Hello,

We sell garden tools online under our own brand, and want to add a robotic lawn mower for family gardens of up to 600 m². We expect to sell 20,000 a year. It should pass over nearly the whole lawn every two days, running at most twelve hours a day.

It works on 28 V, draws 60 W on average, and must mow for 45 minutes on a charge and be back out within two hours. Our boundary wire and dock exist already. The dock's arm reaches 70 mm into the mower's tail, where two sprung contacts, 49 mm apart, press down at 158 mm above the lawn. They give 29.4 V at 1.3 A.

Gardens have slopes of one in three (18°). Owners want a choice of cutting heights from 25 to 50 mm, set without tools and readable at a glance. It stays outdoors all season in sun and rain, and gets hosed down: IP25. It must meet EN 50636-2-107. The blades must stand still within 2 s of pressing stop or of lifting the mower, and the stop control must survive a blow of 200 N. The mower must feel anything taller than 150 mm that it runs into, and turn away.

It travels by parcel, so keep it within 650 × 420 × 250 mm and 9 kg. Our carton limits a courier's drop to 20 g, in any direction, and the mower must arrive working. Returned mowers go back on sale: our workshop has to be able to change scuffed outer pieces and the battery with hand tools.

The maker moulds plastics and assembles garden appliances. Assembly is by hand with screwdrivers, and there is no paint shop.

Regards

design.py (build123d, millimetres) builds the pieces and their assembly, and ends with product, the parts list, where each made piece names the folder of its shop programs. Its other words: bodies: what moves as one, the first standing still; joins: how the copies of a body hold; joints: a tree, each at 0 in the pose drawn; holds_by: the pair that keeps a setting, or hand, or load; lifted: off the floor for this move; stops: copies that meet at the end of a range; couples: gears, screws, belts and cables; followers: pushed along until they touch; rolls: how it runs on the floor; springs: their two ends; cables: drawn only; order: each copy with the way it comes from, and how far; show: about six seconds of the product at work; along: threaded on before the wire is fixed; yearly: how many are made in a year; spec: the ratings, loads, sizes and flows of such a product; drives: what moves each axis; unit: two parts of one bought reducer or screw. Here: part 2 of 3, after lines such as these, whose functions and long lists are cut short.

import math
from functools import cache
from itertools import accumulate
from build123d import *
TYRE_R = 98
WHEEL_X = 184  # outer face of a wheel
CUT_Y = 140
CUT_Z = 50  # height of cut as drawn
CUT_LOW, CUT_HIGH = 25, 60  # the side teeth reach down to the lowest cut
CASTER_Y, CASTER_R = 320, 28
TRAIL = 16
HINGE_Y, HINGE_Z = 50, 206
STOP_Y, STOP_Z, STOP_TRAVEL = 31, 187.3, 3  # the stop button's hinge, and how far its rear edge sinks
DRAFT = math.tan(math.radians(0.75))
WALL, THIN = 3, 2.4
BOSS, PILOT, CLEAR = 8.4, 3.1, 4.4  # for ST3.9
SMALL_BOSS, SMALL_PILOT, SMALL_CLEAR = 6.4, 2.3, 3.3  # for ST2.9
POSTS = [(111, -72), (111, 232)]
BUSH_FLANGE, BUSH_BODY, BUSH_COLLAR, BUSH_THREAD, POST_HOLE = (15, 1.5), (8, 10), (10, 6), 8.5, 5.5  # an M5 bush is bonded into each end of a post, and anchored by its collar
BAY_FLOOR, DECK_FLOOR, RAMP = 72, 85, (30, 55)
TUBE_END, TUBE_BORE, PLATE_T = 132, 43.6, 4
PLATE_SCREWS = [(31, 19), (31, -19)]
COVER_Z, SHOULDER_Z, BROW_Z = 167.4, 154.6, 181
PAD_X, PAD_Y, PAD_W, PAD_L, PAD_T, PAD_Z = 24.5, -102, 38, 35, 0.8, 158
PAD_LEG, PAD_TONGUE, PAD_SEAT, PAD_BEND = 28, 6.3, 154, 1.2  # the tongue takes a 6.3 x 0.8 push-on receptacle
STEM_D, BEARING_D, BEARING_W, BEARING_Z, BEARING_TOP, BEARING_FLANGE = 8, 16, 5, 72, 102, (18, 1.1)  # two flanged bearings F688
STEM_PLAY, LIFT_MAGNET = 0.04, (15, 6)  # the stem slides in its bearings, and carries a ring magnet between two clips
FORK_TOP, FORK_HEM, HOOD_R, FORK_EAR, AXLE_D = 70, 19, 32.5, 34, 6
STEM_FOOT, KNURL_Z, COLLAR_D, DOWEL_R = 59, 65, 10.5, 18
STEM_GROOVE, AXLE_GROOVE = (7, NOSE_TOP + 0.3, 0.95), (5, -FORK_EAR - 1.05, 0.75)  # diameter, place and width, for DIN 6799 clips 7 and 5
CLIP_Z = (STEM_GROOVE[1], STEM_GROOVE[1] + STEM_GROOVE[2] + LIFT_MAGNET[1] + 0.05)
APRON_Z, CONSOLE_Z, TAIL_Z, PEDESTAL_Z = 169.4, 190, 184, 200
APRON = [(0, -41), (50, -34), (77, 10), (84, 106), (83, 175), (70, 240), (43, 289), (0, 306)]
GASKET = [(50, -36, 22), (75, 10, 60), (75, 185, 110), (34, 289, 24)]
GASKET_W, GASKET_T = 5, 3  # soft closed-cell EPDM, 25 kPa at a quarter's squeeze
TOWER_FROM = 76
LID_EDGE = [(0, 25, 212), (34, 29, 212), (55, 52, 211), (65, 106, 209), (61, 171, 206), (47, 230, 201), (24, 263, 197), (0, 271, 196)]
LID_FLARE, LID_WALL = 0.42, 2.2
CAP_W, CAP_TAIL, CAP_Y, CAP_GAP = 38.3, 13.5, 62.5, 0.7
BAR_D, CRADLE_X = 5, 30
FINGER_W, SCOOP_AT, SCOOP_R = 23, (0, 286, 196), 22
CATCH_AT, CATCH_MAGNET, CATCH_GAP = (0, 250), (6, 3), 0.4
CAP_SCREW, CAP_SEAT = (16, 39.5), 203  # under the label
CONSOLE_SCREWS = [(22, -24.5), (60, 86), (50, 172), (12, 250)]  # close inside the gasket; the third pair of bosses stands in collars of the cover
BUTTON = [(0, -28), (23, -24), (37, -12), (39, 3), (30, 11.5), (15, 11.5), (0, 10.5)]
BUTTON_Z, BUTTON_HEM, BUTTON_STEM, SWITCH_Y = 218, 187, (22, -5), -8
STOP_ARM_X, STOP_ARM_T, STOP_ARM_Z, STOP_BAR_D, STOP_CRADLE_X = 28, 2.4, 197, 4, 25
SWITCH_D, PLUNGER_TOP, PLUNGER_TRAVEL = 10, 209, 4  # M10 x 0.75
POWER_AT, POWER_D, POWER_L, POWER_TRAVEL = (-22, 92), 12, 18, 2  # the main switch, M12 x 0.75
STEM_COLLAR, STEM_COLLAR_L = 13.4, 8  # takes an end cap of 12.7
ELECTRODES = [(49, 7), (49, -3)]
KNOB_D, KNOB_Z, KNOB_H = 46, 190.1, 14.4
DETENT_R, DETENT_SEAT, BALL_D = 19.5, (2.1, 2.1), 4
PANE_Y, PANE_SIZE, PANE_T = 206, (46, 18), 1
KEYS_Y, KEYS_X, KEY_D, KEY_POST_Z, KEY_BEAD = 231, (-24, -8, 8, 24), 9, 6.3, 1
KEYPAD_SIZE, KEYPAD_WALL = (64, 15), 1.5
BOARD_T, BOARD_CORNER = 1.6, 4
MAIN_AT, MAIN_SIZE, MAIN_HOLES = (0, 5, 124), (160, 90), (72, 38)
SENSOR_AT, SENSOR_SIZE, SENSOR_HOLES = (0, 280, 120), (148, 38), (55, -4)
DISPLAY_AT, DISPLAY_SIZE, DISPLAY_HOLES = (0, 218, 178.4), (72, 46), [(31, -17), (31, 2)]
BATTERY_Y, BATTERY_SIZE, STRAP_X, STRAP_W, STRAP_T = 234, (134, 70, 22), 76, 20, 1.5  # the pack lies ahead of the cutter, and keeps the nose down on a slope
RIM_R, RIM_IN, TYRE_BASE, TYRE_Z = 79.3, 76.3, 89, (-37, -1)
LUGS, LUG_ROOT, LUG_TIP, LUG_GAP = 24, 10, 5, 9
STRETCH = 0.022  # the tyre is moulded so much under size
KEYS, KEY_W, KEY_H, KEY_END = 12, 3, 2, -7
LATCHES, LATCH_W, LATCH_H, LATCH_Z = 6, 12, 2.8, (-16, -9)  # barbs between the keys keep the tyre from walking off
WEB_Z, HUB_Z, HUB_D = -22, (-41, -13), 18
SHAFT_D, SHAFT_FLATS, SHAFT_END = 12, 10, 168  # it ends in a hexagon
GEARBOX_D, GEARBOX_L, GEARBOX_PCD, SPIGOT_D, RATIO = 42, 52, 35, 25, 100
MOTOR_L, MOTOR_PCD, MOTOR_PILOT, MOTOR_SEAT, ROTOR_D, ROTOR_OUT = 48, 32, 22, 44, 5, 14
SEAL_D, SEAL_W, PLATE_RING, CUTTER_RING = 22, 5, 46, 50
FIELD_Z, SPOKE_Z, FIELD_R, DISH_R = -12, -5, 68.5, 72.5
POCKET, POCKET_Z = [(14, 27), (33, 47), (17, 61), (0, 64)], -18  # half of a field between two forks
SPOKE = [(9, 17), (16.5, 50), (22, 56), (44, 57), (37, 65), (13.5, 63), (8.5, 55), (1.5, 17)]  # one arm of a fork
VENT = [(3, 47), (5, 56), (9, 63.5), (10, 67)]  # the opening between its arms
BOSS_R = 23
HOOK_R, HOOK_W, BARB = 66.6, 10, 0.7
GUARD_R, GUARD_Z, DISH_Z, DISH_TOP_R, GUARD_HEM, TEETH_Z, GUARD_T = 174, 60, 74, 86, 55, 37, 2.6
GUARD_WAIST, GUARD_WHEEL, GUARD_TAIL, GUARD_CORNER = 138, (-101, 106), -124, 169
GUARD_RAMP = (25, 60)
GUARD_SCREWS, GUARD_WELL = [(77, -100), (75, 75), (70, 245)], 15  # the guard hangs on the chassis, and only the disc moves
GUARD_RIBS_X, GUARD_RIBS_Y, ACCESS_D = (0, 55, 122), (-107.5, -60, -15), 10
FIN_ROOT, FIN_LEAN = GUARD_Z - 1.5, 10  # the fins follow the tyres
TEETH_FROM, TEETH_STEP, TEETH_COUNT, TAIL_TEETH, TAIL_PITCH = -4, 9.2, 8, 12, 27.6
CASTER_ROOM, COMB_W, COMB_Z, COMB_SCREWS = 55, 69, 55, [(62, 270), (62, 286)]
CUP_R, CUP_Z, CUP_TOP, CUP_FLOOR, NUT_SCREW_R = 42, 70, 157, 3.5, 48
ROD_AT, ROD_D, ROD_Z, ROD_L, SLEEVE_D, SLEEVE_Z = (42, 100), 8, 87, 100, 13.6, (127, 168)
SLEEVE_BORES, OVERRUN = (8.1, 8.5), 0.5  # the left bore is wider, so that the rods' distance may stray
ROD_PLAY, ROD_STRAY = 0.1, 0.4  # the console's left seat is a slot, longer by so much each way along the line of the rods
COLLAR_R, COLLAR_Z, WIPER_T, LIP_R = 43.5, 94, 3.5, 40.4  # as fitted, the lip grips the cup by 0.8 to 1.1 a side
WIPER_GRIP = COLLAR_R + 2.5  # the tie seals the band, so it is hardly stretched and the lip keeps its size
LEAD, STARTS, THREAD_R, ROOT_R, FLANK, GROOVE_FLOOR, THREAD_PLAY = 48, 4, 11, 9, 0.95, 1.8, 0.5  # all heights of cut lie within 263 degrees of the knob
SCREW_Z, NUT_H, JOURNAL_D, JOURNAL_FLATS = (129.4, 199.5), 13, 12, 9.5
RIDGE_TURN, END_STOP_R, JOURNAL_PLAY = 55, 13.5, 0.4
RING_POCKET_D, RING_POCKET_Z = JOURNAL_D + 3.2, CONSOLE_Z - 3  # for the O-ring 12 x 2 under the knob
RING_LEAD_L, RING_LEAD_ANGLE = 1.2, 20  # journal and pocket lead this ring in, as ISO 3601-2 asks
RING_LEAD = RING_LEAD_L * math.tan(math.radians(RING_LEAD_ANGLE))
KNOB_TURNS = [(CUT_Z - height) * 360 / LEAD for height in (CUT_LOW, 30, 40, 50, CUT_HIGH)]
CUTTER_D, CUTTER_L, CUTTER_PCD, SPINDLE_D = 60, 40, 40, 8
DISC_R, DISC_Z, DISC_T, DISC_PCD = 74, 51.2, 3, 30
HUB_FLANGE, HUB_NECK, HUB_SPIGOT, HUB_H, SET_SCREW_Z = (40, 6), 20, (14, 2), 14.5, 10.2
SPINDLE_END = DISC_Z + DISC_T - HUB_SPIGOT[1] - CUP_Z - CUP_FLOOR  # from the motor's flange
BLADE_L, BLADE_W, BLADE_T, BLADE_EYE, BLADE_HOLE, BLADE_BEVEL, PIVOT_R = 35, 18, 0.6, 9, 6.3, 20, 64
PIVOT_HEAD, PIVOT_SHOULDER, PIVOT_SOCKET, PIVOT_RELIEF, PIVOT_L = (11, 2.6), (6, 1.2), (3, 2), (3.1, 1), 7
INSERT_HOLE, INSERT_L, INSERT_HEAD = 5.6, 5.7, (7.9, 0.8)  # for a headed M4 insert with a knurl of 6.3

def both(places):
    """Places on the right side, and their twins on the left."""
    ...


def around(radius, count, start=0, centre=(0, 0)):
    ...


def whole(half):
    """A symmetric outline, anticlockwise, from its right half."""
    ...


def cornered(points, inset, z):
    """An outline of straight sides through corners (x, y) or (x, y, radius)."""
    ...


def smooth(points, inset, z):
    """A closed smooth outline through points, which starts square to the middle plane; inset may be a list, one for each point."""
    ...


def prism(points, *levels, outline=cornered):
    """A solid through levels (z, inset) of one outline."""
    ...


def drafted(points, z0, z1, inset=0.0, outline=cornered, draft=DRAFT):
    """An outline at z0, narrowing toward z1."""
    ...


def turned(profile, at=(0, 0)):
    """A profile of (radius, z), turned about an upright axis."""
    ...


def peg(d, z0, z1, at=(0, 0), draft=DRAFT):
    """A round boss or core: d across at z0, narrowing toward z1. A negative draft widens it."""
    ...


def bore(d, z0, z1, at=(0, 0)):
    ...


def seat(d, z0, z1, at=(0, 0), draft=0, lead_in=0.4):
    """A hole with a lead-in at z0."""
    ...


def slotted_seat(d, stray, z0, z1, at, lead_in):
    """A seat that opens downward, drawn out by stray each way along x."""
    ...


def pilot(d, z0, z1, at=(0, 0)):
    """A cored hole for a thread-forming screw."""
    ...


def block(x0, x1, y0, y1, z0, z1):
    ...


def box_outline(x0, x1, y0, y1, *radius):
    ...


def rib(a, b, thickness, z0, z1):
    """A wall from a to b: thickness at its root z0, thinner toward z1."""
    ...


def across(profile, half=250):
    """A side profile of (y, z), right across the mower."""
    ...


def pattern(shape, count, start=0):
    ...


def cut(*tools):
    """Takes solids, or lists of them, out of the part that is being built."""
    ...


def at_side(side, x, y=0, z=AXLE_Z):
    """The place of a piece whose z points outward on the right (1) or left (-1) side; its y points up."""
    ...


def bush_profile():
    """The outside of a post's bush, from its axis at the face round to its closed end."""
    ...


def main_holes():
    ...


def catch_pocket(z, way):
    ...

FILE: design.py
def tower_body(wall=0.0):
    """The console's three towers: under the lid, under the hinge cap and under the stop button."""
    foot, plan = APRON_Z + 1 - 2 * wall, whole(LID_EDGE)
    insets = [max(LID_FLARE * (CONSOLE_Z - p[2]) + 3.6, -0.5) + wall for p in plan]
    oval = prism(plan, (foot, [i - 1.2 for i in insets]), (CONSOLE_Z - wall, insets), outline=smooth)
    oval &= drafted(box_outline(-90, 90, TOWER_FROM, 300), foot - 1, CONSOLE_Z + 1, wall)
    tail = drafted(whole([(26, -30, 10), (42, -16, 4), (56, -12, 6), (56, 14, 4), (CAP_W, 15, 2), (CAP_W, TOWER_FROM + 10, 2)]), foot, TAIL_Z - wall, wall)
    pedestal = drafted(whole(BUTTON), TAIL_Z - 1 - wall, PEDESTAL_Z - wall, LID_WALL + 1.1 + wall, smooth)
    return oval.fuse(tail, pedestal) - Solid.make_sphere(SCOOP_R + wall).moved(Location(SCOOP_AT))


def display_holes():
    return [(x, DISPLAY_AT[1] + y) for x, y in both(DISPLAY_HOLES)]


def keypad_outline(y=0):
    w, l = KEYPAD_SIZE[0] / 2, KEYPAD_SIZE[1] / 2
    return box_outline(-w, w, y - l, y + l, 2.4)


def make_console():
    under, knob, detent = CONSOLE_Z - THIN, (0, CUT_Y), (0, CUT_Y - DETENT_R)
    rod_head, nut_head, collar_end = SLEEVE_Z[1] + CUT_HIGH - CUT_Z + OVERRUN, CUP_TOP + NUT_H + 1 + CUT_HIGH - CUT_Z, PEDESTAL_Z - THIN - STEM_COLLAR_L
    hanging = [(BOSS - 0.4, COVER_Z, p) for p in both(CONSOLE_SCREWS)] + [(SMALL_BOSS, DISPLAY_AT[2] + BOARD_T, p) for p in display_holes()]
    hanging += [(ROD_D + 5.4, rod_head, p) for p in both([ROD_AT])] + [(JOURNAL_D + 8, under - 4, knob), (BALL_D + 4.4, under - 11, detent), (CATCH_MAGNET[0] + 3.6, under - 2.4, CATCH_AT)]
    with BuildPart() as console:
        add(prism(whole(APRON), (APRON_Z, 0), (APRON_Z + WALL, 0), outline=smooth))
        add(tower_body())
        cut(tower_body(THIN))
        add([peg(d, z, (TAIL_Z if at[1] < TOWER_FROM else CONSOLE_Z) - 1, at, -DRAFT) for d, z, at in hanging])
        add([peg(SMALL_BOSS + 0.4, TAIL_Z - 1, CAP_SEAT, p) for p in both([CAP_SCREW])])
        add(peg(2 * END_STOP_R, nut_head, under + 1, knob, -DRAFT) - peg(2 * THREAD_R + 1.8, nut_head, under + 1, knob))  # the upper stop of the height nut
        add(prism(keypad_outline(KEYS_Y), (under - 3, -1.5), (under + 1, -1.6)) - prism(keypad_outline(KEYS_Y), (under - 3, -0.15), (under + 1, 0)))  # locates the keypad
        add([peg(STEM_COLLAR, collar_end, PEDESTAL_Z - 1, p, -DRAFT) - peg(STEM_COLLAR - 3, collar_end, PEDESTAL_Z - 1, p) for p in both([BUTTON_STEM])])
        for x in (CRADLE_X, -CRADLE_X):
            add(rib((x, HINGE_Y - 6), (x, HINGE_Y + 6), 3, TAIL_Z - 1, HINGE_Z))
        add([rib((x, STOP_Y - 5), (x, STOP_Y + 5), 3, TAIL_Z - 1, STOP_Z) for x in (STOP_CRADLE_X, -STOP_CRADLE_X)])
        cut([bore(d + 0.3, -CAP_W, CAP_W).moved(at_side(1, 0, y, z)) for d, y, z in ((BAR_D, HINGE_Y, HINGE_Z), (STOP_BAR_D, STOP_Y, STOP_Z))])
        cut([pilot(PILOT, COVER_Z, (TAIL_Z if y < TOWER_FROM else CONSOLE_Z) - THIN, (x, y)) for x, y in both(CONSOLE_SCREWS)])
        cut([pilot(SMALL_PILOT, DISPLAY_AT[2] + BOARD_T, CONSOLE_Z - 1.6, p) for p in display_holes()])
        right_rod, left_rod = both([ROD_AT])
        cut(seat(ROD_D + ROD_PLAY, rod_head, under, right_rod, lead_in=1), slotted_seat(ROD_D + ROD_PLAY, ROD_STRAY, rod_head, under, left_rod, lead_in=1))
        cut(seat(JOURNAL_D + 0.25, under - 4, CONSOLE_Z + 1, knob, lead_in=0.8), bore(BALL_D + 0.3, under - 9, CONSOLE_Z + 1, detent))
        cut(turned([(0, RING_POCKET_Z), (RING_POCKET_D / 2, RING_POCKET_Z), (RING_POCKET_D / 2, CONSOLE_Z - RING_LEAD_L), (RING_POCKET_D / 2 + RING_LEAD, CONSOLE_Z), (0, CONSOLE_Z)], knob))
        cut([bore(SMALL_CLEAR, TAIL_Z - 4, TAIL_Z + 1, p) for p in ELECTRODES], [pilot(SMALL_PILOT, CAP_SEAT, TAIL_Z + 1, p) for p in both([CAP_SCREW])])
        cut([bore(SMALL_BOSS + 1.2, PEDESTAL_Z - 4, PEDESTAL_Z + 1, (x, y - 0.3)) for x, y in both([BUTTON_STEM])], catch_pocket(CONSOLE_Z, -1))
        for d, z, at in ((SWITCH_D, PEDESTAL_Z, (0, SWITCH_Y)), (POWER_D, CONSOLE_Z, POWER_AT)):  # each switch stands on an O-ring of 1.5 cord
            cut(bore(d + 0.2, z - 4, z + 1, at), bore(d + 3.8, z - 1.15, z + 1, at))
        cut([bore(KEY_D + 0.6, under - 1, CONSOLE_Z + 1, (x, KEYS_Y)) for x in KEYS_X])
        w, l = PANE_SIZE[0] / 2, PANE_SIZE[1] / 2
        cut(prism(box_outline(-w - 0.2, w + 0.2, PANE_Y - l - 0.2, PANE_Y + l + 0.2, 2.2), (CONSOLE_Z - PANE_T, 0), (CONSOLE_Z + 1, 0)))
        cut(prism(box_outline(-w + 3, w - 3, PANE_Y - l + 3, PANE_Y + l - 3, 1), (under - 1, 0), (CONSOLE_Z, 0)))
        for k, turn in enumerate(KNOB_TURNS):  # the scale that the knob points to: the higher the cut, the longer its tick
            cut(block(-0.6, 0.6, KNOB_D / 2 + 1, KNOB_D / 2 + 4 + 2 * k, CONSOLE_Z - 0.4, CONSOLE_Z + 1).moved(Location((*knob, 0), (0, 0, turn))))
    return console.part


def make_console_gasket():
    with BuildPart() as gasket:
        with BuildSketch():
            add(Face(cornered(whole(GASKET), 0, 0), [cornered(whole(GASKET), GASKET_W, 0)]))
        extrude(amount=GASKET_T)
    return gasket.part


def button_body(wall=0.0):
    top, lean = BUTTON_Z - wall, DRAFT * (BUTTON_Z - BUTTON_HEM)
    return prism(whole(BUTTON), (BUTTON_HEM - wall, wall), (top - 4 + 0.6 * wall, wall + lean), (top, 0.6 * wall + lean + 3), outline=smooth)


def stop_arm(x):
    """An arm from the button's front to its hinge bar."""
    root, end = BUTTON[-1][1] - 2, STOP_Y + STOP_BAR_D / 2 + 0.5
    side = [(root, BUTTON_HEM), (end, BUTTON_HEM), (end - 0.1, STOP_Z + 3), (CAP_TAIL - 1, STOP_ARM_Z), (root, STOP_ARM_Z)]
    return across(side) & drafted(box_outline(x - STOP_ARM_T / 2, x + STOP_ARM_T / 2, root - 1, end + 1), BUTTON_HEM - 1, STOP_ARM_Z + 1)


def make_stop_button():
    """It swings on a bar under the hinge cap, so it can't cock wherever it is pressed; two stems with washers end its rise."""
    under, reach = BUTTON_Z - LID_WALL, STOP_ARM_X + STOP_ARM_T / 2 + 0.6
    with BuildPart() as button:
        add(button_body())
        add([stop_arm(STOP_ARM_X), stop_arm(-STOP_ARM_X), bore(STOP_BAR_D, -reach, reach).moved(at_side(1, 0, STOP_Y, STOP_Z))])
        cut(button_body(LID_WALL))
        add([peg(SMALL_BOSS, PEDESTAL_Z - THIN, under + 1, p, -DRAFT) for p in both([BUTTON_STEM])])
        add(rib((-5, SWITCH_Y), (5, SWITCH_Y), 1.8, under + 1, PLUNGER_TOP))
        add(rib((0, SWITCH_Y - 5), (0, SWITCH_Y + 5), 1.8, under + 1, PLUNGER_TOP))
        cut([pilot(SMALL_PILOT, PEDESTAL_Z - THIN, under, p) for p in both([BUTTON_STEM])])
    return button.part


def squared(d, flats, z0, z1, draft=0):
    """A round with four flats, its corners on the axes."""
    return peg(d, z0, z1, draft=draft) & drafted(around(flats / math.sqrt(2), 4), z0, z1, draft=draft)


def knob_body(wall=0.0):
    """A low disc with a grip bar, whose front end is the pointer."""
    disc = peg(KNOB_D - 2 * wall, -wall, 3.4 - wall)
    return disc.fuse(prism([(8.5, -20, 4), (8.5, 8, 20), (2.5, 22, 1.5), (-2.5, 22, 1.5), (-8.5, 8, 20), (-8.5, -20, 4)], (1, 0), (KNOB_H, 0.5)))


def detent_seats():
    """One for each height of cut."""
    return [around(DETENT_R, 1, -90 - turn)[0] for turn in KNOB_TURNS]


def make_height_knob():
    """Origin: the middle of its underside."""
    socket = SCREW_Z[1] - KNOB_Z
    with BuildPart() as knob:
        add(knob_body())
        cut(squared(JOURNAL_D + 0.2, JOURNAL_FLATS + 0.2, 0, socket, DRAFT), seat(JOURNAL_D + 0.3, 0, 1.3), bore(CLEAR, 0, KNOB_H), peg(8.4, socket + 2, KNOB_H + 1, draft=-DRAFT))
        cut([prism(outline, (3.4, 0.3), (KNOB_H + 1, 0)) for outline in (box_outline(-5.6, 5.6, -17.2, -8.6, 1.5), [(4.6, 8.6), (1, 17.5), (-1, 17.5), (-4.6, 8.6)])])
        cut([turned([(0, 0), (DETENT_SEAT[0], 0), (0, DETENT_SEAT[1])], at) for at in detent_seats()])
    return knob.part


def make_display_pane():
    with BuildPart() as pane:
        with BuildSketch():
            RectangleRounded(*PANE_SIZE, 2)
        extrude(amount=PANE_T)
    return pane.part


def make_keypad():
    """Origin: its middle, on the display board. The console squeezes its wall by the height of the bead, and the keys sink to 0.4 above their switches."""
    tall = CONSOLE_Z - THIN - DISPLAY_AT[2] - BOARD_T
    with BuildPart() as keypad:
        add(drafted(keypad_outline(), 0, tall))
        add(prism(keypad_outline(), (tall - 0.5, 0.2), (tall + KEY_BEAD, 0.3)) - prism(keypad_outline(), (tall - 0.5, KEYPAD_WALL + 0.1), (tall + KEY_BEAD, KEYPAD_WALL)))
        cut(drafted(keypad_outline(), -1, tall - 1, KEYPAD_WALL))
        add([peg(KEY_D, tall - 0.5, tall + 4.5, (x, 0), 0.04) + peg(4, tall, KEY_POST_Z, (x, 0), 0.04) for x in KEYS_X])
    return keypad.part


def plain_board(size, holes, pins=()):
    with BuildPart() as board:
        with BuildSketch():
            RectangleRounded(*size, BOARD_CORNER)
            with Locations(*holes):
                Circle(3.2 / 2, mode=Mode.SUBTRACT)
            for at in pins:
                with Locations(at):
                    Circle(1.7 / 2, mode=Mode.SUBTRACT)
        extrude(amount=BOARD_T)
    return board.part


def make_main_board():
    pins = [(x + (k - (ways - 1) / 2) * pitch, y) for (ways, pitch, *_), places in SOCKETS.values() if pitch == VH[0] for _, x, y in places for k in range(ways)]
    return plain_board(MAIN_SIZE, main_holes(), pins)


def make_sensor_board():
    return plain_board(SENSOR_SIZE, both([SENSOR_HOLES]))


def make_display_board():
    return plain_board(DISPLAY_SIZE, both(DISPLAY_HOLES))


# ---------------------------------------------------------------- drive wheels


def wheel_keys(grown=0.0):
    key = drafted(box_outline(RIM_R - (3 if grown else 1), RIM_R + KEY_H + grown, -KEY_W / 2 - grown, KEY_W / 2 + grown), TYRE_Z[0] - 1, KEY_END + grown, draft=0.7 * DRAFT)
    return pattern(key, KEYS)


def wheel_latches(grown=0.0):
    """The tyre is stretched over their ramps, and its pockets close behind them."""
    (back, front), inside, tip, half = LATCH_Z, RIM_R - (3 if grown else 1), RIM_R + LATCH_H + grown, LATCH_W / 2 + grown
    side = [(inside, back - grown), (tip, back - grown), (tip, back + 1.2), (RIM_R - 0.2 + grown, front + grown), (inside, front + grown)]
    return pattern(across(side) & drafted(box_outline(-half, half, 0, TYRE_R), back - 1, front + 1), LATCHES, 180 / KEYS)


def latch_ways(grown=0.0):
    """A notch in the flange and a flat on the rim lead up to the back of each latch."""
    half = LATCH_W / 2 + 0.3
    return pattern(drafted(box_outline(-half, half, RIM_R - 0.25, RIM_R + 10), LATCH_Z[0] + grown, TYRE_Z[0] - 4, -grown, draft=-DRAFT), LATCHES, 180 / KEYS)


def make_wheel():
    inner, web = TYRE_Z[0] - 2.4, WEB_Z - WALL
    with BuildPart() as wheel:
        with BuildSketch(Plane.XZ):
            Polygon((RIM_IN + 0.3, 0), (RIM_IN, WEB_Z), (HUB_D / 2, WEB_Z), (HUB_D / 2 - 0.15, HUB_Z[1]), (0, HUB_Z[1]), (0, HUB_Z[0]), (HUB_D / 2 - 0.25, HUB_Z[0]), (HUB_D / 2, web),
                    (RIM_IN, web), (RIM_IN + 0.3, inner), (RIM_R + 4, inner), (RIM_R + 4, TYRE_Z[0]), (RIM_R + 0.6, TYRE_Z[0]), (RIM_R, -0.6), (RIM_R - 0.6, 0), align=None)
        revolve()
        add(wheel_keys() + wheel_latches())
        cut(latch_ways())
        add(pattern(rib((HUB_D / 2 - 1, 0), (RIM_IN + 1, 0), 2.2, web + 1, web - 10), 12, 15))
        cut(hexagon(SHAFT_FLATS + 0.15, HUB_Z[0], SHAFT_END - WHEEL_X), seat(SHAFT_D + 0.2, HUB_Z[0], HUB_Z[0] + 2), bore(5.5, HUB_Z[0], 0))
        cut(pattern(block(-HOOK_W / 2 - 0.3, HOOK_W / 2 + 0.3, HOOK_R - 0.1, HOOK_R + 3.6, web - 1, WEB_Z + 1), 3))
    return wheel.part


def lug_ends(row):
    """Where a lug of the outer (1) or inner (-1) row begins and ends along the axle."""
    middle = sum(TYRE_Z) / 2
    return middle + row * LUG_GAP / 2, middle + row * (TYRE_Z[1] - middle)


def tyre_lug(row):
    start, end = lug_ends(row)
    root, tip = [(TYRE_BASE - 1, way * LUG_ROOT / 2) for way in (1, -1)], [(TYRE_R - 0.04, way * LUG_TIP / 2) for way in (-1, 1)]
    shoulder = Plane((TYRE_BASE - 0.3, 0, end), z_dir=(0.25, 0, row))
    lug = Solid.extrude(Face(Wire.make_polygon([(x, y, start) for x, y in root + tip])), (0, 0, end - start))
    return lug.split(shoulder, Keep.BOTTOM)


def lug_rows(shape):
    """The two staggered rows of what shape(row) gives."""
    return pattern(shape(1), LUGS, 180 / LUGS) + pattern(shape(-1), LUGS)


def make_tyre():
    slack = RIM_R * (1 - STRETCH)
    with BuildPart() as tyre:
        with BuildSketch(Plane.XZ):
            Polygon((slack, TYRE_Z[1]), (slack + 0.6, TYRE_Z[0]), (TYRE_BASE - 0.3, TYRE_Z[0]), (TYRE_BASE, sum(TYRE_Z) / 2), (TYRE_BASE - 0.3, TYRE_Z[1]), align=None)
        revolve()
        add(lug_rows(tyre_lug))
        cut(wheel_keys(0.1), wheel_latches(0.1))
    return tyre.part


def cover_hollow(wall=0.0):
    """The dish of the wheel cover, less its three forks and its middle."""
    floor, top, lean = FIELD_Z - wall, SPOKE_Z - wall, 0.2 * (SPOKE_Z - FIELD_Z)
    dish = turned([(0, floor), (FIELD_R + 0.8 * wall, floor), (DISH_R + 0.8 * wall + 0.4, 1 - wall), (DISH_R + 0.8 * wall + 0.4, 2), (0, 2)])
    arms = [prism(arm, (floor - 0.5, 0.85 * wall - lean), (top, 0.85 * wall)) for arm in (SPOKE, [(-x, y) for x, y in SPOKE[::-1]])]
    middle = prism([(x, y, 9) for x, y in around(BOSS_R, 6, 0)], (floor - 0.5, wall - lean), (top + 0.4, wall))
    pockets = pattern(prism([(*p, 5) for p in whole(POCKET)], (POCKET_Z - wall, 3 - 0.65 * wall), (floor + 0.01, -0.65 * wall)), 3, 60)
    return dish.fuse(*pockets).cut(middle, *[a for arm in arms for a in pattern(arm, 3)])


def cover_vents(grown=0.0):
    return pattern(prism(whole(VENT), (FIELD_Z - 3, -grown), (SPOKE_Z + 1, -0.3 - grown)), 3)


def make_wheel_cover():
    edge, web = RIM_IN - 0.2, WEB_Z - WALL
    hook = [(HOOK_R + 0.25, FIELD_Z - 0.5), (HOOK_R + 0.1, web - 0.25), (HOOK_R - BARB, web - 0.25), (HOOK_R - BARB, web - 0.85), (HOOK_R + 0.7, web - 3.4), (HOOK_R + 1.7, web - 3.4), (HOOK_R + 2, FIELD_Z - 0.5)]
    with BuildPart() as back:
        add(peg(2 * edge - 4, WEB_Z - 1, -7))
        cut(cover_hollow(2))
    with BuildPart() as cover:
        add(turned([(0, WEB_Z), (edge, WEB_Z), (edge - 0.25, -1.2), (edge - 1, -0.4), (0, -0.4)]))
        cut(cover_hollow(), back.part, cover_vents())
        add(pattern(across(hook) & drafted(box_outline(-HOOK_W / 2, HOOK_W / 2, 0, RIM_R), FIELD_Z, web - 4), 3))
    return cover.part


def ring_groove(inside, z, way):
    """A face groove for an O-ring of 1.5 cord."""
    r = inside / 2
    return turned([(r - 0.3, z - way), (r + 1.9, z - way), (r + 1.9, z + way * 1.15), (r - 0.3, z + way * 1.15)])


def plate_outline():
    w, h = PLATE_SCREWS[0][0] + 5, TUBE_BORE / 2 + 5
    return box_outline(-w, w, -h, h, 7)


def make_motor_plate():
    """Origin: the middle of the face that the gearbox lies on."""
    with BuildPart() as plate:
        add(drafted(plate_outline(), 0, PLATE_T))
        add(peg(SEAL_D + 4.8, PLATE_T - 1, PLATE_T + SEAL_W + 0.5))
        cut(seat(SPIGOT_D + 0.1, 0, 2.1), bore(SHAFT_D + 2, 0, PLATE_T), seat(SEAL_D - 0.25, PLATE_T + SEAL_W + 0.5, PLATE_T + 0.5), bore(SHAFT_D + 2, 0, 6))
        cut(ring_groove(PLATE_RING, 0, 1))
        cut([bore(CLEAR, -1, PLATE_T + 1, p) for p in both(PLATE_SCREWS) + around(GEARBOX_PCD / 2, 4)])
    return plate.part


# ---------------------------------------------------------------- caster: the origin lies on the lawn under the swivel


def hood_body(wall=0.0):
    r = HOOD_R - wall
    with BuildPart() as hood:
        with BuildSketch(Plane.XZ):
            with BuildLine():
                Polyline((0, CASTER_R + r + 2), (0, FORK_HEM - wall), (r + 0.3, FORK_HEM - wall), (r, CASTER_R + 2))
                RadiusArc((r, CASTER_R + 2), (0, CASTER_R + r + 2), -r)
            make_face()
        revolve()
    return hood.part.moved(Location((0, -TRAIL, 0)))

def make_caster_fork():
    ear = [(-TRAIL - 7, FORK_HEM), (-TRAIL + 7, FORK_HEM), (-TRAIL + 6.5, CASTER_R + 7, 6), (-TRAIL - 6.5, CASTER_R + 7, 6)]
    with BuildPart() as fork:
        add(hood_body())
        add(prism([(x, y, 7.4) for x, y in ((7.5, 7.5), (-7.5, 7.5), (-7.5, -7.5), (7.5, -7.5))], (CASTER_R + 12, -0.5), (FORK_TOP, 0)))
        add([rib((0, 6), (0, 14), 2.6, CASTER_R + 12, FORK_TOP - 6), rib((0, -6), (0, -22), 2.6, CASTER_R + 20, FORK_TOP - 2)])
        add(prism(ear, (-40, 0), (40, 0)).moved(at_side(1, 0, 0, 0)) & drafted(box_outline(-FORK_EAR, FORK_EAR, -40, 40), FORK_HEM, FORK_TOP, -0.05))
        cut(hood_body(THIN), seat(STEM_D - 0.06, FORK_TOP, KNURL_Z) + peg(STEM_D - 0.06, KNURL_Z, STEM_FOOT))
        cut(bore(AXLE_D + 0.1, -40, 40).moved(at_side(1, 0, -TRAIL, CASTER_R)))
    return fork.part


def make_caster_half():
    """Half of the ball; z is its axle. Its dowel enters the socket of the other half."""
    hub = HOOD_R - THIN - 1
    with BuildPart() as half:
        add(Solid.make_sphere(CASTER_R, angle1=0))
        cut(Solid.make_sphere(CASTER_R - THIN))
        add(peg(AXLE_D + 5.4, CASTER_R - 2, 0, draft=0.7 * DRAFT).fuse(bore(AXLE_D + 5, CASTER_R - 3, hub)))
        add([r & Solid.make_sphere(CASTER_R - 1) for r in pattern(rib((5, 0), (CASTER_R + 2, 0), 2, CASTER_R, 0), 6)])
        add([peg(4.4, 0, CASTER_R, p, -DRAFT) & Solid.make_sphere(CASTER_R - 1) for p in both([(DOWEL_R, 0)])] + [peg(2.4, 1, -2.5, (DOWEL_R, 0))])
        cut(seat(AXLE_D + 0.25, hub, -1, draft=-0.7 * DRAFT), seat(2.5, 0, 3, (-DOWEL_R, 0)))
    return half.part


def stem_profile(stock=0.0):
    r, top, collar, shank = STEM_D / 2, CLIP_Z[1] + 2.9, COLLAR_D / 2, (STEM_D - STEM_PLAY) / 2 + stock
    foot = [(0, STEM_FOOT), (r - 0.6, STEM_FOOT), (r - 0.12, STEM_FOOT + 0.8), (r - 0.05, KNURL_Z - 0.2), (r, KNURL_Z), (r, FORK_TOP)]
    return [*foot, (collar, FORK_TOP), (collar, BEARING_Z), (shank, BEARING_Z), (shank, top - 0.6 - stock), (r - 0.6, top), (0, top)]


def make_caster_stem():
    with BuildPart() as stem:
        with BuildSketch(Plane.XZ):
            Polygon(*stem_profile(), align=None)
            with Locations(*[(STEM_GROOVE[0] / 2, z) for z in CLIP_Z]):
                Rectangle(1, STEM_GROOVE[2], align=Align.MIN, mode=Mode.SUBTRACT)
        revolve()
    return stem.part


def axle_profile():
    r = AXLE_D / 2 - 0.02
    return [(0, -FORK_EAR - 3.2), (r - 0.5, -FORK_EAR - 3.2), (r, -FORK_EAR - 2.7), (r, FORK_EAR), (5, FORK_EAR), (5, FORK_EAR + 1.4), (4.4, FORK_EAR + 2), (0, FORK_EAR + 2)]


def make_caster_axle():
    with BuildPart() as axle:
        with BuildSketch(Plane.XZ):
            Polygon(*axle_profile(), align=None)
            with Locations((AXLE_GROOVE[0] / 2, AXLE_GROOVE[1])):
                Rectangle(1, AXLE_GROOVE[2], align=Align.MIN, mode=Mode.SUBTRACT)
        revolve()
    return axle.part


# ---------------------------------------------------------------- cutter and height of cut: the origin lies on the lawn under the disc


def guard_outline(inset, z):
    """Round at the front, waisted between the wheels, straight across the tail, with a bight for the caster."""
    ahead, behind, tail, r = GUARD_WHEEL[1] - CUT_Y + inset, GUARD_WHEEL[0] - CUT_Y - inset, GUARD_TAIL - CUT_Y + inset, GUARD_R - inset
    waist, corner, bight = GUARD_WAIST - inset, GUARD_CORNER - inset, CASTER_ROOM + inset
    on_rim = lambda x: Vector(x, math.sqrt(r * r - x * x), z)
    start, caster = Vector(math.sqrt(r * r - ahead * ahead), ahead, z), CASTER_Y - CUT_Y - 15
    flip = lambda p: Vector(-p.X, p.Y, z)
    steps = [Vector(x, y, z) for x, y in ((corner, tail), (corner, behind), (waist, behind), (waist, ahead))] + [start]
    rear = Wire.make_polygon([flip(p) for p in steps[::-1]] + steps, close=False)
    sides = [Edge.make_three_point_arc(*[f(p) for p in (start, on_rim(140), on_rim(bight))]) for f in (Vector, flip)]
    return Wire([*rear.edges(), *sides, Edge.make_three_point_arc(on_rim(bight), (0, caster + 15 - bight - 1, z), flip(on_rim(bight)))])


def guard_body(wall=0.0):
    sides = Solid.make_loft([guard_outline(wall, GUARD_HEM - wall), guard_outline(wall + 0.3, DISH_Z + 1)], ruled=True)
    top, y0, y1 = GUARD_Z - wall, GUARD_RAMP[0] - CUT_Y, GUARD_RAMP[1] - CUT_Y
    dish = turned([(0, 45), (GUARD_R - 2, 45), (GUARD_R - 2, top), (DISH_TOP_R, DISH_Z - wall), (0, DISH_Z - wall)])
    dish &= across([(2 * y0 - y1, 2 * GUARD_Z - DISH_Z - wall), (200, 2 * GUARD_Z - DISH_Z - wall), (200, DISH_Z + 20), (2 * y1 - y0, 2 * DISH_Z - GUARD_Z - wall)])
    return sides & dish.fuse(block(-200, 200, -300, 200, 40, top))


def comb_tooth(z0, z1, deep=(13, 7)):
    """A tooth of U section; its round back stands on the origin and faces +x."""
    rings = []
    for z, r, wall, back in ((z0, 6, 3, deep[0]), (z1, 5.3, 2, deep[1])):
        p = lambda x, y: Vector(x - 6, y, z)
        arcs = [Edge.make_three_point_arc(p(0, -q), p(q, 0), p(0, q)) for q in (r, r - wall)]
        legs = [Wire.make_polygon([p(0, way * r), p(6 - back, way * r), p(6 - back, way * (r - wall)), p(0, way * (r - wall))], close=False).edges() for way in (1, -1)]
        rings.append(Wire([*arcs, *legs[0], *legs[1]]))
    return Solid.make_loft(rings, ruled=True)


def comb_places():
    return [(x, y - CUT_Y) for x, y in both(COMB_SCREWS)]


def guard_fins():
    """Fins that shield the gaps at the wheels: x, the end that the guard's edge gives each, its other end, the way to the wheel, and its foot."""
    behind, ahead = GUARD_WHEEL
    return both([(GUARD_CORNER - 2, behind - 0.5 - CUT_Y, GUARD_TAIL + 0.5 - CUT_Y, 1, TEETH_Z), (GUARD_R - 6.4, ahead + 0.5 - CUT_Y, ahead + 14 - CUT_Y, -1, CUT_LOW)])


def guard_fin(x, near, far, way, foot):
    """It leans toward its wheel."""
    lean = FIN_LEAN * way * (FIN_ROOT - foot) / (FIN_ROOT - TEETH_Z)
    levels = ((FIN_ROOT, 1.6, near, far), (foot, 1.25, near + lean, far + lean / 2))
    return Solid.make_loft([cornered(box_outline(x - t, x + t, *sorted(ends)), 0, z) for z, t, *ends in levels], ruled=True)


def guard_places(places=GUARD_SCREWS):
    return [(x, y - CUT_Y) for x, y in both(places)]


def guard_wells(wall=0.0):
    """The wells for the guard's screws; the front four rise past their seats, round the chassis's bosses."""
    return [peg(GUARD_WELL - 2 * wall, GUARD_HEM + 1 - wall, BAY_FLOOR - wall if wall or at[1] + CUT_Y < 0 else DISH_Z, at) for at in guard_places()]


def make_guard():
    tooth, side_tooth, tail = comb_tooth(GUARD_Z - 0.5, TEETH_Z), comb_tooth(GUARD_Z - 0.5, CUT_LOW), GUARD_TAIL - CUT_Y
    turns = [TEETH_FROM + TEETH_STEP * k for k in range(TEETH_COUNT)]
    teeth = [side_tooth.moved(Location((GUARD_R - 0.4, 0, 0))).rotate(Axis.Z, t) for turn in turns for t in (turn, 180 - turn)]
    teeth += [tooth.moved(Location(((k - (TAIL_TEETH - 1) / 2) * TAIL_PITCH, tail + 0.4, 0), (0, 0, -90))) for k in range(TAIL_TEETH)]
    ribs = [((x, GUARD_RIBS_Y[0] - CUT_Y), (x, GUARD_RAMP[0] - CUT_Y - 2)) for x in sorted({*GUARD_RIBS_X, *[-x for x in GUARD_RIBS_X]})]
    ribs += [((2 - w, y - CUT_Y), (w - 2, y - CUT_Y)) for y, w in zip(GUARD_RIBS_Y, (GUARD_CORNER, GUARD_WAIST, GUARD_WAIST))]
    with BuildPart() as guard:
        add([guard_body(), *guard_wells()])
        cut(guard_body(GUARD_T), guard_wells(GUARD_T), [seat(BOSS + 0.4, DISH_Z, BAY_FLOOR, at, lead_in=0.8) for at in guard_places(GUARD_SCREWS[1:])])
        add([rib(a, b, 2, GUARD_Z - 1, GUARD_HEM - 3) for a, b in ribs])
        add([turned([(0, COMB_Z), (SMALL_BOSS / 2, COMB_Z), (SMALL_BOSS / 2 + 0.1, GUARD_Z + 2), (SMALL_BOSS / 2, COMB_Z + 13), (0, COMB_Z + 13)], at) for at in comb_places()])
        cut(bore(2 * CUP_R + 3, GUARD_Z, DISH_Z + 1), [bore(CLEAR, GUARD_Z, DISH_Z + 1, at) for at in guard_places()], [pilot(SMALL_PILOT, COMB_Z, COMB_Z + 11.5, at) for at in comb_places()])
        cut([bore(ACCESS_D, GUARD_HEM, DISH_Z, at) for at in guard_places(POSTS[:1])])  # a key reaches the screws of the rear posts through these
        add(teeth + [guard_fin(*fin) for fin in guard_fins()])
    return guard.part


def comb_outline(inset, z0, z1, lean=0.1):
    """The front comb's U, round the caster."""
    w, y0 = COMB_W - inset, COMB_SCREWS[0][1] - CUT_Y - 7
    return prism([(w, y0 - inset), (w, CASTER_Y - CUT_Y + w, w - 1), (-w, CASTER_Y - CUT_Y + w, w - 1), (-w, y0 - inset)], (z0, lean), (z1, 0))


def make_front_comb():
    under, caster = COMB_Z - GUARD_T, CASTER_Y - CUT_Y
    with BuildPart() as comb:
        add(comb_outline(0, under - 4, COMB_Z))
        cut(comb_outline(THIN, under - 5, under, -0.1))
        add(comb_outline(COMB_W - CASTER_ROOM - THIN, under - 8, under + 1, 0.15) & block(-COMB_W, COMB_W, COMB_SCREWS[0][1] - CUT_Y - 6, caster + COMB_W, 0, COMB_Z))  # a stiffening lip
        cut(comb_outline(COMB_W - CASTER_ROOM, under - 9, COMB_Z + 1, -0.2))
        nose_tooth, side_tooth = [comb_tooth(COMB_Z - 1.5, z, (11, 7)).moved(Location((COMB_W - 0.5, 0, 0))) for z in (TEETH_Z + 2, CUT_LOW)]
        add([(nose_tooth if k in (2, 3, 4) else side_tooth).rotate(Axis.Z, 12 + 26 * k).moved(Location((0, caster, 0))) for k in range(7)])
        add([side_tooth.rotate(Axis.Z, turn).moved(Location((0, caster - 15, 0))) for turn in (0, 180)])  # these close the gaps to the guard's teeth
        cut([bore(SMALL_CLEAR, under - 1, COMB_Z + 1, p) for p in comb_places()])
    return comb.part


def rod_places():
    return [(x, y - CUT_Y) for x, y in both([ROD_AT])]


def cable_notch(grown=0.0):
    return prism(box_outline(-4, 4, -CUP_R - 8, -CUP_R + 6), (CUP_TOP - 9 - grown, 0.2 - grown), (CUP_TOP + 5, -grown))


def cup_body(wall=0.0):
    return peg(2 * (CUP_R - wall), CUP_TOP + wall, CUP_Z + wall * CUP_FLOOR / WALL, draft=0.7 * DRAFT)


def make_motor_cup():
    flange = CUP_TOP - WALL
    with BuildPart() as cup:
        add(cup_body())
        add(bore(2 * CUP_R + 6, flange, CUP_TOP))
        for x, y in rod_places():
            add(peg(SLEEVE_D + 0.8, CUP_TOP, SLEEVE_Z[0], (x, y)).fuse(peg(SLEEVE_D + 0.4, CUP_TOP, SLEEVE_Z[1], (x, y))))
            add(rib((x * 0.7, y * 0.7), (x * 0.92, y * 0.92), 3, CUP_TOP, SLEEVE_Z[0] + 4))
        for x, y in around(NUT_SCREW_R, 3, 90):
            add(peg(BOSS, CUP_TOP, CUP_TOP - 12, (x, y)).fuse(rib((x * 0.85, y * 0.85), (x, y), 2.6, CUP_TOP, CUP_TOP - 11)))
        cut(cup_body(WALL), cable_notch())
        cut([pilot(PILOT, CUP_TOP, CUP_TOP - 13, p) for p in around(NUT_SCREW_R, 3, 90)])
        cut([seat(d, *SLEEVE_Z, p) for d, p in zip(SLEEVE_BORES, rod_places())])
        cut(ring_groove(CUTTER_RING, CUP_Z + CUP_FLOOR, -1), seat(SPIGOT_D + 0.1, CUP_Z + CUP_FLOOR, CUP_Z - 1), [bore(CLEAR, CUP_Z - 1, CUP_Z + CUP_FLOOR + 1, p) for p in around(CUTTER_PCD / 2, 4, 45)])
    return cup.part


def helical(section, z, turn=360):
    """A section of (radius, height), swept along a right-hand helix of the screw's lead that starts on +x at z."""
    path = Edge.make_helix(LEAD, LEAD * turn / 360, THREAD_R, (0, 0, z))
    return Solid.sweep(Face(Wire.make_polygon([(r, 0, z + h) for r, h in section])), Wire([path]), is_frenet=True)


def nut_ridge_z():
    """Where the nut's ridges start: each in a groove of the screw."""
    return CUP_TOP + 3.3


def groove_half(r):
    """Half the height of the screw's groove at that radius."""
    return GROOVE_FLOOR / 2 + FLANK * (r - ROOT_R)


def make_height_nut():
    top = CUP_TOP + WALL
    with BuildPart() as nut:
        add(bore(2 * CUP_R + 6, CUP_TOP, top))
        add([bore(BOSS + 3, CUP_TOP, top, p) for p in around(NUT_SCREW_R, 3, 90)])
        add(peg(2 * THREAD_R + 6, top - 1, CUP_TOP + NUT_H + 1))
        add([rib((x * 0.3, y * 0.3), (x * 0.85, y * 0.85), 2, top - 1, top + 5) for x, y in around(CUP_R, 6, 0)])
        cut(peg(2 * THREAD_R + 1.2, CUP_TOP - 1, CUP_TOP + NUT_H + 2, draft=-DRAFT), [bore(CLEAR, CUP_TOP - 1, top + 1, p) for p in around(NUT_SCREW_R, 3, 90)])
        flank = [(THREAD_R + 1.2, NUT_H), (THREAD_R + 0.45, NUT_H), *[(r, groove_half(r) - THREAD_PLAY / 2) for r in (THREAD_R + 0.3, ROOT_R + 0.3)]]
        add(pattern(helical(flank + [(r, -h) for r, h in flank[::-1]], nut_ridge_z(), RIDGE_TURN) & bore(2 * CUP_R, CUP_TOP, CUP_TOP + NUT_H + 1), STARTS))
    return nut.part


def make_height_screw():
    """Its flange is the nut's lower stop, so the nut goes on from the top."""
    low, top, collar, stop = *SCREW_Z, CONSOLE_Z - THIN - 4 - JOURNAL_PLAY, CUP_TOP + CUT_LOW - CUT_Z
    groove = [(r, way * groove_half(r)) for r, way in ((THREAD_R + 0.6, -1), (THREAD_R + 0.6, 1), (ROOT_R, 1), (ROOT_R, -1))]
    shoulder = KNOB_Z + 1
    journal_end = shoulder - RING_LEAD_L
    journal = [(JOURNAL_D / 2, collar), (JOURNAL_D / 2, journal_end), (JOURNAL_D / 2 - RING_LEAD, shoulder), (0, shoulder)]
    with BuildPart() as screw:
        add(turned([(0, stop - 1), (THREAD_R, stop - 1), (THREAD_R, collar - 2.3), (ROOT_R - 0.3, collar - 0.05), *journal]))
        add(squared(JOURNAL_D, JOURNAL_FLATS, journal_end, top, DRAFT) & peg(JOURNAL_D - 2, top, journal_end, draft=-1))
        for turn in pattern(helical(groove, nut_ridge_z() - LEAD), STARTS) + pattern(helical(groove, nut_ridge_z(), 240), STARTS):
            cut(turn)
        add(turned([(0, low), (END_STOP_R, low), (END_STOP_R + 0.5, low + 0.5), (END_STOP_R + 0.5, stop - 0.04), (ROOT_R - 0.5, stop + 0.05), (0, stop + 0.05)]))
        cut(peg(2 * ROOT_R - 3.6, low, collar - 2.6, draft=0.7 * DRAFT), pilot(PILOT, top, top - 16))
    return screw.part


def make_cup_wiper():
    back, top = WIPER_GRIP + WIPER_T, COLLAR_Z + 1.6
    with BuildPart() as wiper:
        with BuildSketch(Plane.XZ):
            Polygon((WIPER_GRIP, COLLAR_Z - 5), (back, COLLAR_Z - 5), (back, top), (LIP_R, top), (LIP_R, top - 0.9), (COLLAR_R, COLLAR_Z), (WIPER_GRIP, COLLAR_Z), align=None)
        revolve()
    return wiper.part


def make_disc():
    """Origin: the middle of its underside."""
    with BuildPart() as disc:
        add(turned([(0, 0), (DISC_R - 1, 0), (DISC_R, 1), (DISC_R - 0.2, DISC_T + 3), (DISC_R - 2.4, DISC_T + 3), (DISC_R - 2.6, DISC_T), (0, DISC_T)]))
        add(peg(HUB_FLANGE[0] + 5.4, DISC_T - 1, DISC_T + 5) - peg(HUB_FLANGE[0] + 1, DISC_T, DISC_T + 6, draft=-DRAFT))
        add([peg(2 * INSERT_HOLE + 0.4, DISC_T - 1, INSERT_L, p) for p in around(PIVOT_R, 3)])
        add(pattern(rib((HUB_FLANGE[0] / 2 + 1.5, 0), (PIVOT_R - 4.5, 0), 2, DISC_T - 1, DISC_T + 2.5), 3) + pattern(rib((HUB_FLANGE[0] / 2 + 1.5, 0), (DISC_R - 1.5, 0), 2, DISC_T - 1, DISC_T + 2.5), 3, 60))
        cut(seat(HUB_SPIGOT[0] + 0.1, DISC_T, -1), [seat(INSERT_HOLE, INSERT_L, -1, p, lead_in=0.3) for p in around(PIVOT_R, 3)], [bore(CLEAR, -1, DISC_T + 1, p) for p in around(DISC_PCD / 2, 3, 60)])
    return disc.part


def make_disc_hub():
    """Origin: the middle of the face that the disc lies on."""
    (flange, thick), (spigot, deep) = HUB_FLANGE, HUB_SPIGOT
    with BuildPart() as hub:
        with BuildSketch(Plane.XZ):
            Polygon((0, -deep), (spigot / 2 - 0.5, -deep), (spigot / 2, 0.5 - deep), (spigot / 2, 0), (flange / 2, 0), (flange / 2, thick), (HUB_NECK / 2, thick), (HUB_NECK / 2, HUB_H - 0.5), (HUB_NECK / 2 - 0.5, HUB_H), (0, HUB_H), align=None)
        revolve()
        cut(seat(SPINDLE_D, HUB_H, -deep - 1), [bore(4, -1, thick + 1, p) for p in around(DISC_PCD / 2, 3, 60)])
        cut(bore(4, 0, HUB_NECK).moved(at_side(1, 0, 0, SET_SCREW_Z)))
    return hub.part


def make_blade():
    """Origin: the middle of its eye, on its underside. Both long edges cut."""
    run = BLADE_T / math.tan(math.radians(BLADE_BEVEL))
    with BuildPart() as blade:
        with BuildSketch(Plane.YZ.offset(-BLADE_EYE)):
            Polygon((-BLADE_W / 2, 0), (BLADE_W / 2, 0), (BLADE_W / 2 - run, BLADE_T), (run - BLADE_W / 2, BLADE_T), align=None)
        extrude(amount=BLADE_L)
        Hole(BLADE_HOLE / 2)
    return blade.part


def pivot_profile(shank=2):
    (head, thick), (shoulder, long) = PIVOT_HEAD, PIVOT_SHOULDER
    return [(0, -PIVOT_L), (shank - 0.4, -PIVOT_L), (shank, 0.4 - PIVOT_L), (shank, 0), (shoulder / 2, 0), (shoulder / 2, long), (head / 2, long), (head / 2, long + thick - 1), (head / 2 - 1.6, long + thick), (0, long + thick)]


def make_blade_screw():
    """Origin: the shoulder that bears on the disc."""
    top = PIVOT_SHOULDER[1] + PIVOT_HEAD[1]
    with BuildPart() as screw:
        with BuildSketch(Plane.XZ):
            Polygon(*pivot_profile(), align=None)
            with Locations((PIVOT_RELIEF[0] / 2, 0)):
                Rectangle(1, PIVOT_RELIEF[1], align=(Align.MIN, Align.MAX), mode=Mode.SUBTRACT)
        revolve()
        with BuildSketch(Plane.XY.offset(top)):
            RegularPolygon(PIVOT_SOCKET[0] / 2, 6, major_radius=False)
        extrude(amount=-PIVOT_SOCKET[1], mode=Mode.SUBTRACT)
    return screw.part


# ---------------------------------------------------------------- bought parts, rods and springs


def revolved(profile, *tools):
    with BuildPart() as part:
        with BuildSketch(Plane.XZ):
            Polygon(*profile, align=None)
        revolve()
        if tools:
            cut(*tools)
    return part.part


def hexagon(flats, z0, z1):
    return prism(around(flats / math.sqrt(3), 6), (z0, 0), (z1, 0))


def cross(d, top):
    return [block(-w, w, -l, l, top - 0.45 * d, top + 1) for w, l in ((0.48 * d, 0.11 * d), (0.11 * d, 0.48 * d))]


def make_tapping_screw(d, length):
    head, high = 0.95 * d, 0.83 * d
    return revolved([(0, -length), (0.1 * d, -length), (d / 2, 0.8 * d - length), (d / 2, 0), (head, 0), (head, 0.48 * d), (0.63 * d, high), (0, high)], cross(d, high))


def make_pan_screw(d, length, head, high):
    return revolved([(0, -length), (0.38 * d, -length), (d / 2, 0.12 * d - length), (d / 2, 0), (head / 2, 0), (head / 2, 0.45 * high), (0.29 * head, high), (0, high)], cross(d, high))


def make_socket_screw(d, length, head, high, key, button=False):
    crown_of_head = [(head / 2, 0.15 * high), (0.45 * head, 0.4 * high), (0.22 * head, high)] if button else [(head / 2, 0.9 * high), (0.45 * head, high)]
    return revolved([(0, -length), (0.38 * d, -length), (d / 2, 0.12 * d - length), (d / 2, 0), (head / 2, 0), *crown_of_head, (0, high)], hexagon(key, 0.45 * high, high + 1))


def make_set_screw():
    return revolved([(0, -6), (1.55, -6), (2, -5.5), (2, 0), (0, 0)], hexagon(2, -2.3, 1))


def make_ring(inside, outside, z0, z1):
    return revolved([(inside / 2, z0), (outside / 2, z0), (outside / 2, z1), (inside / 2, z1)])


def make_nut(d, flats, high):
    with BuildPart() as nut:
        with BuildSketch():
            RegularPolygon(flats / 2, 6, major_radius=False)
            Circle(d / 2, mode=Mode.SUBTRACT)
        extrude(amount=high)
    return nut.part


def make_e_clip(groove, outside, thick):
    return revolved([(groove / 2, 0), (outside / 2, 0), (outside / 2, thick), (groove / 2, thick)], block(0, outside, -0.42 * groove, 0.42 * groove, -1, 2))


def make_o_ring(inside, cord):
    with BuildPart() as ring:
        Torus((inside + cord) / 2, cord / 2)
    return ring.part


def make_bearing_ring():
    """The outer ring with its seals. Origin: the middle of the flange's outer face."""
    flange, thick = BEARING_FLANGE
    return revolved([(5.3, 0), (flange / 2, 0), (flange / 2, thick), (BEARING_D / 2, thick), (BEARING_D / 2, BEARING_W), (5.3, BEARING_W)])


def make_ball():
    with BuildPart() as ball:
        Sphere(BALL_D / 2)
    return ball.part


def make_magnet(d, high):
    return revolved([(0, 0), (d / 2, 0), (d / 2, high), (0, high)])


def make_post_bush():
    """Origin: the middle of its face."""
    return revolved(bush_profile(), bore(5, -1, BUSH_THREAD))


def make_insert():
    """Origin: the middle of its end, which the blade screw's shoulder bears on. Its head lies on top of the disc; the knurl is drawn at the hole's size"""
    r, (head, thick) = INSERT_HOLE / 2, INSERT_HEAD
    return revolved([(2, 0), (r, 0), (r, INSERT_L), (head / 2, INSERT_L), (head / 2, INSERT_L + thick), (2, INSERT_L + thick)])


def make_cable_tie():
    """Drawn tight round the wiper."""
    r = WIPER_GRIP + WIPER_T - 0.3
    with BuildPart() as tie:
        add(make_ring(2 * r, 2 * r + 2.4, 0, 3.6))
        add(block(-3, 3, r + 0.5, r + 5.5, -0.5, 4.1))
    return tie.part


def make_end_cap():
    """Origin: the middle of its floor, inside."""
    return revolved([(0, -1.2), (6.8, -1.2), (7.55, -0.4), (7.55, 7), (6.35, 7), (6.35, 0), (0, 0)])


def make_ring_terminal():
    """Origin: the middle of its eye, on the face that lies against the work."""
    with BuildPart() as terminal:
        add(make_ring(3.2, 5.6, -0.5, 0))
        add(block(-6, -2, -1.2, 1.2, -0.5, 0))
        add(bore(3, 4.5, 10.5).moved(at_side(-1, 0, 0, -1.6)))
    return terminal.part


def make_guide_rod():
    r = ROD_D / 2
    return revolved([(0, 0), (r - 0.8, 0), (r, 0.8), (r, ROD_L - 0.8), (r - 0.8, ROD_L), (0, ROD_L)])


def make_shaft_seal():
    r, lip = SEAL_D / 2, SHAFT_D / 2
    return revolved([(r, 0), (r, SEAL_W), (lip + 0.6, SEAL_W), (lip - 0.2, 1.5), (lip + 1.2, 0.6), (lip + 1.8, SEAL_W - 1.4), (r - 1.4, SEAL_W - 1.4), (r - 1.4, 0)])


def make_vent():
    return revolved([(0, -3), (7, -3), (7.5, -2), (7.5, 0), (5, 0), (5, 6.05), (5.4, 6.05), (4.8, 8), (4, 8), (4, -1), (0, -1)])


def make_gearbox():
    """Origin: the middle of its output flange."""
    r, back, shaft = GEARBOX_D / 2, -GEARBOX_L, SHAFT_D / 2 + 0.02
    rear = [(shaft, back + 2.2), (MOTOR_PILOT / 2 + 0.02, back + 2.2), (MOTOR_PILOT / 2 + 0.02, back), (r, back), (r, back + 8), (r - 0.4, back + 8)]
    front = [(r - 0.4, -12), (r, -12), (r, 0), (SPIGOT_D / 2, 0), (SPIGOT_D / 2, 2), (shaft, 2)]
    return revolved(rear + front, [bore(4, -8, 1, p) for p in around(GEARBOX_PCD / 2, 4)], [bore(3, back - 1, back + 8, p) for p in around(MOTOR_PCD / 2, 4, 45)])


def rotor_flat():
    return block(ROTOR_D / 2 - 0.5, 9, -9, 9, 2.5, ROTOR_OUT + 1)


def make_gearbox_input():
    """The first sun wheel; it reaches into the carrier. Origin: the middle of the motor's flange."""
    hub, end = GEARBOX_L - 20.3, GEARBOX_L - 10
    return revolved([(0, 2.6), (SHAFT_D / 2, 2.6), (SHAFT_D / 2, hub), (4, hub), (4, end), (0, end)], bore(ROTOR_D, 0, ROTOR_OUT + 0.5) - rotor_flat())


def make_drive_motor():
    """Origin: the middle of its flange."""
    r, shaft = GEARBOX_D / 2, ROTOR_D / 2 + 0.02
    profile = [(0, -MOTOR_L), (r - 1.5, -MOTOR_L), (r - 0.5, 1 - MOTOR_L), (r - 0.5, -3), (r, -3), (r, 0), (MOTOR_PILOT / 2, 0), (MOTOR_PILOT / 2, 2), (shaft, 2), (shaft, -7.5), (10.4, -7.5), (10.4, -36.5), (shaft, -36.5), (shaft, -42), (0, -42)]
    ties = around(MOTOR_PCD / 2, 4, 45)
    return revolved(profile, [bore(3.2, -MOTOR_L, 1, p) for p in ties], [bore(5.8, -MOTOR_L - 1, -MOTOR_SEAT, p) for p in ties])


def make_drive_rotor():
    """Shaft and magnet."""
    r = ROTOR_D / 2
    return revolved([(0, -42), (r, -42), (r, -36), (10, -36), (10, -8), (r, -8), (r, ROTOR_OUT - 0.4), (r - 0.4, ROTOR_OUT), (0, ROTOR_OUT)], rotor_flat())


def make_gearbox_output():
    r, end, flats = SHAFT_D / 2, SHAFT_END - TUBE_END, WHEEL_X + HUB_Z[0] + 1 - TUBE_END
    return revolved([(0, -9.7), (4.2, -9.7), (4.2, -20), (r, -20), (r, end - 0.6), (r - 0.6, end), (0, end)], bore(5, end - 13, end + 1), bore(SHAFT_D + 2, flats, end + 1) - hexagon(SHAFT_FLATS, flats, end + 1))


def make_cutter_motor():
    """Origin: the middle of its flange, which faces down."""
    r = CUTTER_D / 2
    profile = [(SPINDLE_D / 2 + 0.02, -2), (SPIGOT_D / 2, -2), (SPIGOT_D / 2, 0), (r, 0), (r, 8), (r - 0.5, 8), (r - 0.5, CUTTER_L - 7), (r, CUTTER_L - 7), (r, CUTTER_L - 2), (r - 2, CUTTER_L), (0, CUTTER_L), (0, 30), (SPINDLE_D / 2 + 0.02, 30)]
    return revolved(profile, [bore(4, -1, 8, p) for p in around(CUTTER_PCD / 2, 4, 45)])


def make_cutter_spindle():
    r = SPINDLE_D / 2
    return revolved([(0, SPINDLE_END), (r - 0.5, SPINDLE_END), (r, SPINDLE_END + 0.5), (r, 30), (0, 30)], block(r - 0.5, 9, -9, 9, SPINDLE_END - 1, SPINDLE_END + HUB_H + 1), bore(4, SPINDLE_END - 1, SPINDLE_END + 10))


def make_battery():
    """Seven 18650 cells side by side in a case, with their protection board."""
    w, l, h = BATTERY_SIZE
    with BuildPart() as battery:
        with BuildSketch(Plane.XZ):
            with Locations((0, h / 2)):
                RectangleRounded(w, h, 7)
            with Locations(*[(18.6 * (k - 2.5), z) for k in range(6) for z in (-0.6, h + 0.6)]):
                Circle(2.2, mode=Mode.SUBTRACT)
        extrude(amount=l / 2, both=True)
    return battery.part


def make_stop_switch():
    return revolved([(0, -15), (SWITCH_D / 2, -15), (SWITCH_D / 2, 0), (7.5, 0), (7.5, 1.5), (4.5, 1.5), (4.5, 4), (2.52, 4), (2.52, -6), (0, -6)])


def make_stop_plunger():
    top = PLUNGER_TOP - PEDESTAL_Z
    return revolved([(0, -2), (2.5, -2), (2.5, top - 0.5), (2, top), (0, top)])


def make_main_switch():
    return revolved([(0, -POWER_L), (POWER_D / 2, -POWER_L), (POWER_D / 2, 0), (8.8, 0), (8.8, 1), (7.8, 2), (4.52, 2), (4.52, -5), (0, -5)])


def make_main_button():
    return revolved([(0, -2), (4.5, -2), (4.5, 4), (3.9, 4.6), (0, 4.6)])


def make_display():
    with BuildPart() as display:
        Box(PANE_SIZE[0], PANE_SIZE[1], 5, align=(Align.CENTER, Align.CENTER, Align.MIN))
    return display.part


def make_connector(ways, pitch, deep, high):
    """A keyed, upright header with its plug in it. Origin: its middle, on the board."""
    long = (ways - 1) * pitch + 4.9
    with BuildPart() as connector:
        Box(long, deep, 0.7 * high, align=(Align.CENTER, Align.CENTER, Align.MIN))
        Box(long - 1.6, deep - 1.6, high, align=(Align.CENTER, Align.CENTER, Align.MIN))
        with Locations((0, deep / 2 - 0.8, 0.7 * high)):
            Box(0.4 * long, 1.6, 1, align=(Align.CENTER, Align.CENTER, Align.MIN))
    return connector.part


def make_receptacle():
    """An insulated 6.3 x 0.8 push-on receptacle. Origin: its mouth."""
    with BuildPart() as receptacle:
        Box(9, 4, 16, align=(Align.CENTER, Align.CENTER, Align.MAX))
        Box(PAD_TONGUE, PAD_T - 0.04, 8, align=(Align.CENTER, Align.CENTER, Align.MAX), mode=Mode.SUBTRACT)
    return receptacle.part


STOP_SPRING = dict(wire=0.8, outer=10, active_coils=5, free_length=20, fitted_length=BUTTON_Z - LID_WALL - PEDESTAL_Z)
BALL_Z = KNOB_Z + DETENT_SEAT[1] - BALL_D / 2 * math.hypot(*DETENT_SEAT) / DETENT_SEAT[0]  # the ball in the knob's seat
DETENT_FOOT = CONSOLE_Z - THIN - 9
DETENT_SPRING = dict(wire=0.5, outer=3.8, active_coils=7, free_length=12.5, fitted_length=round(BALL_Z - 1.4 - DETENT_FOOT, 2))


def coil(spring):
    return make_ring(spring["outer"] - 2 * spring["wire"], spring["outer"], 0, spring["fitted_length"])
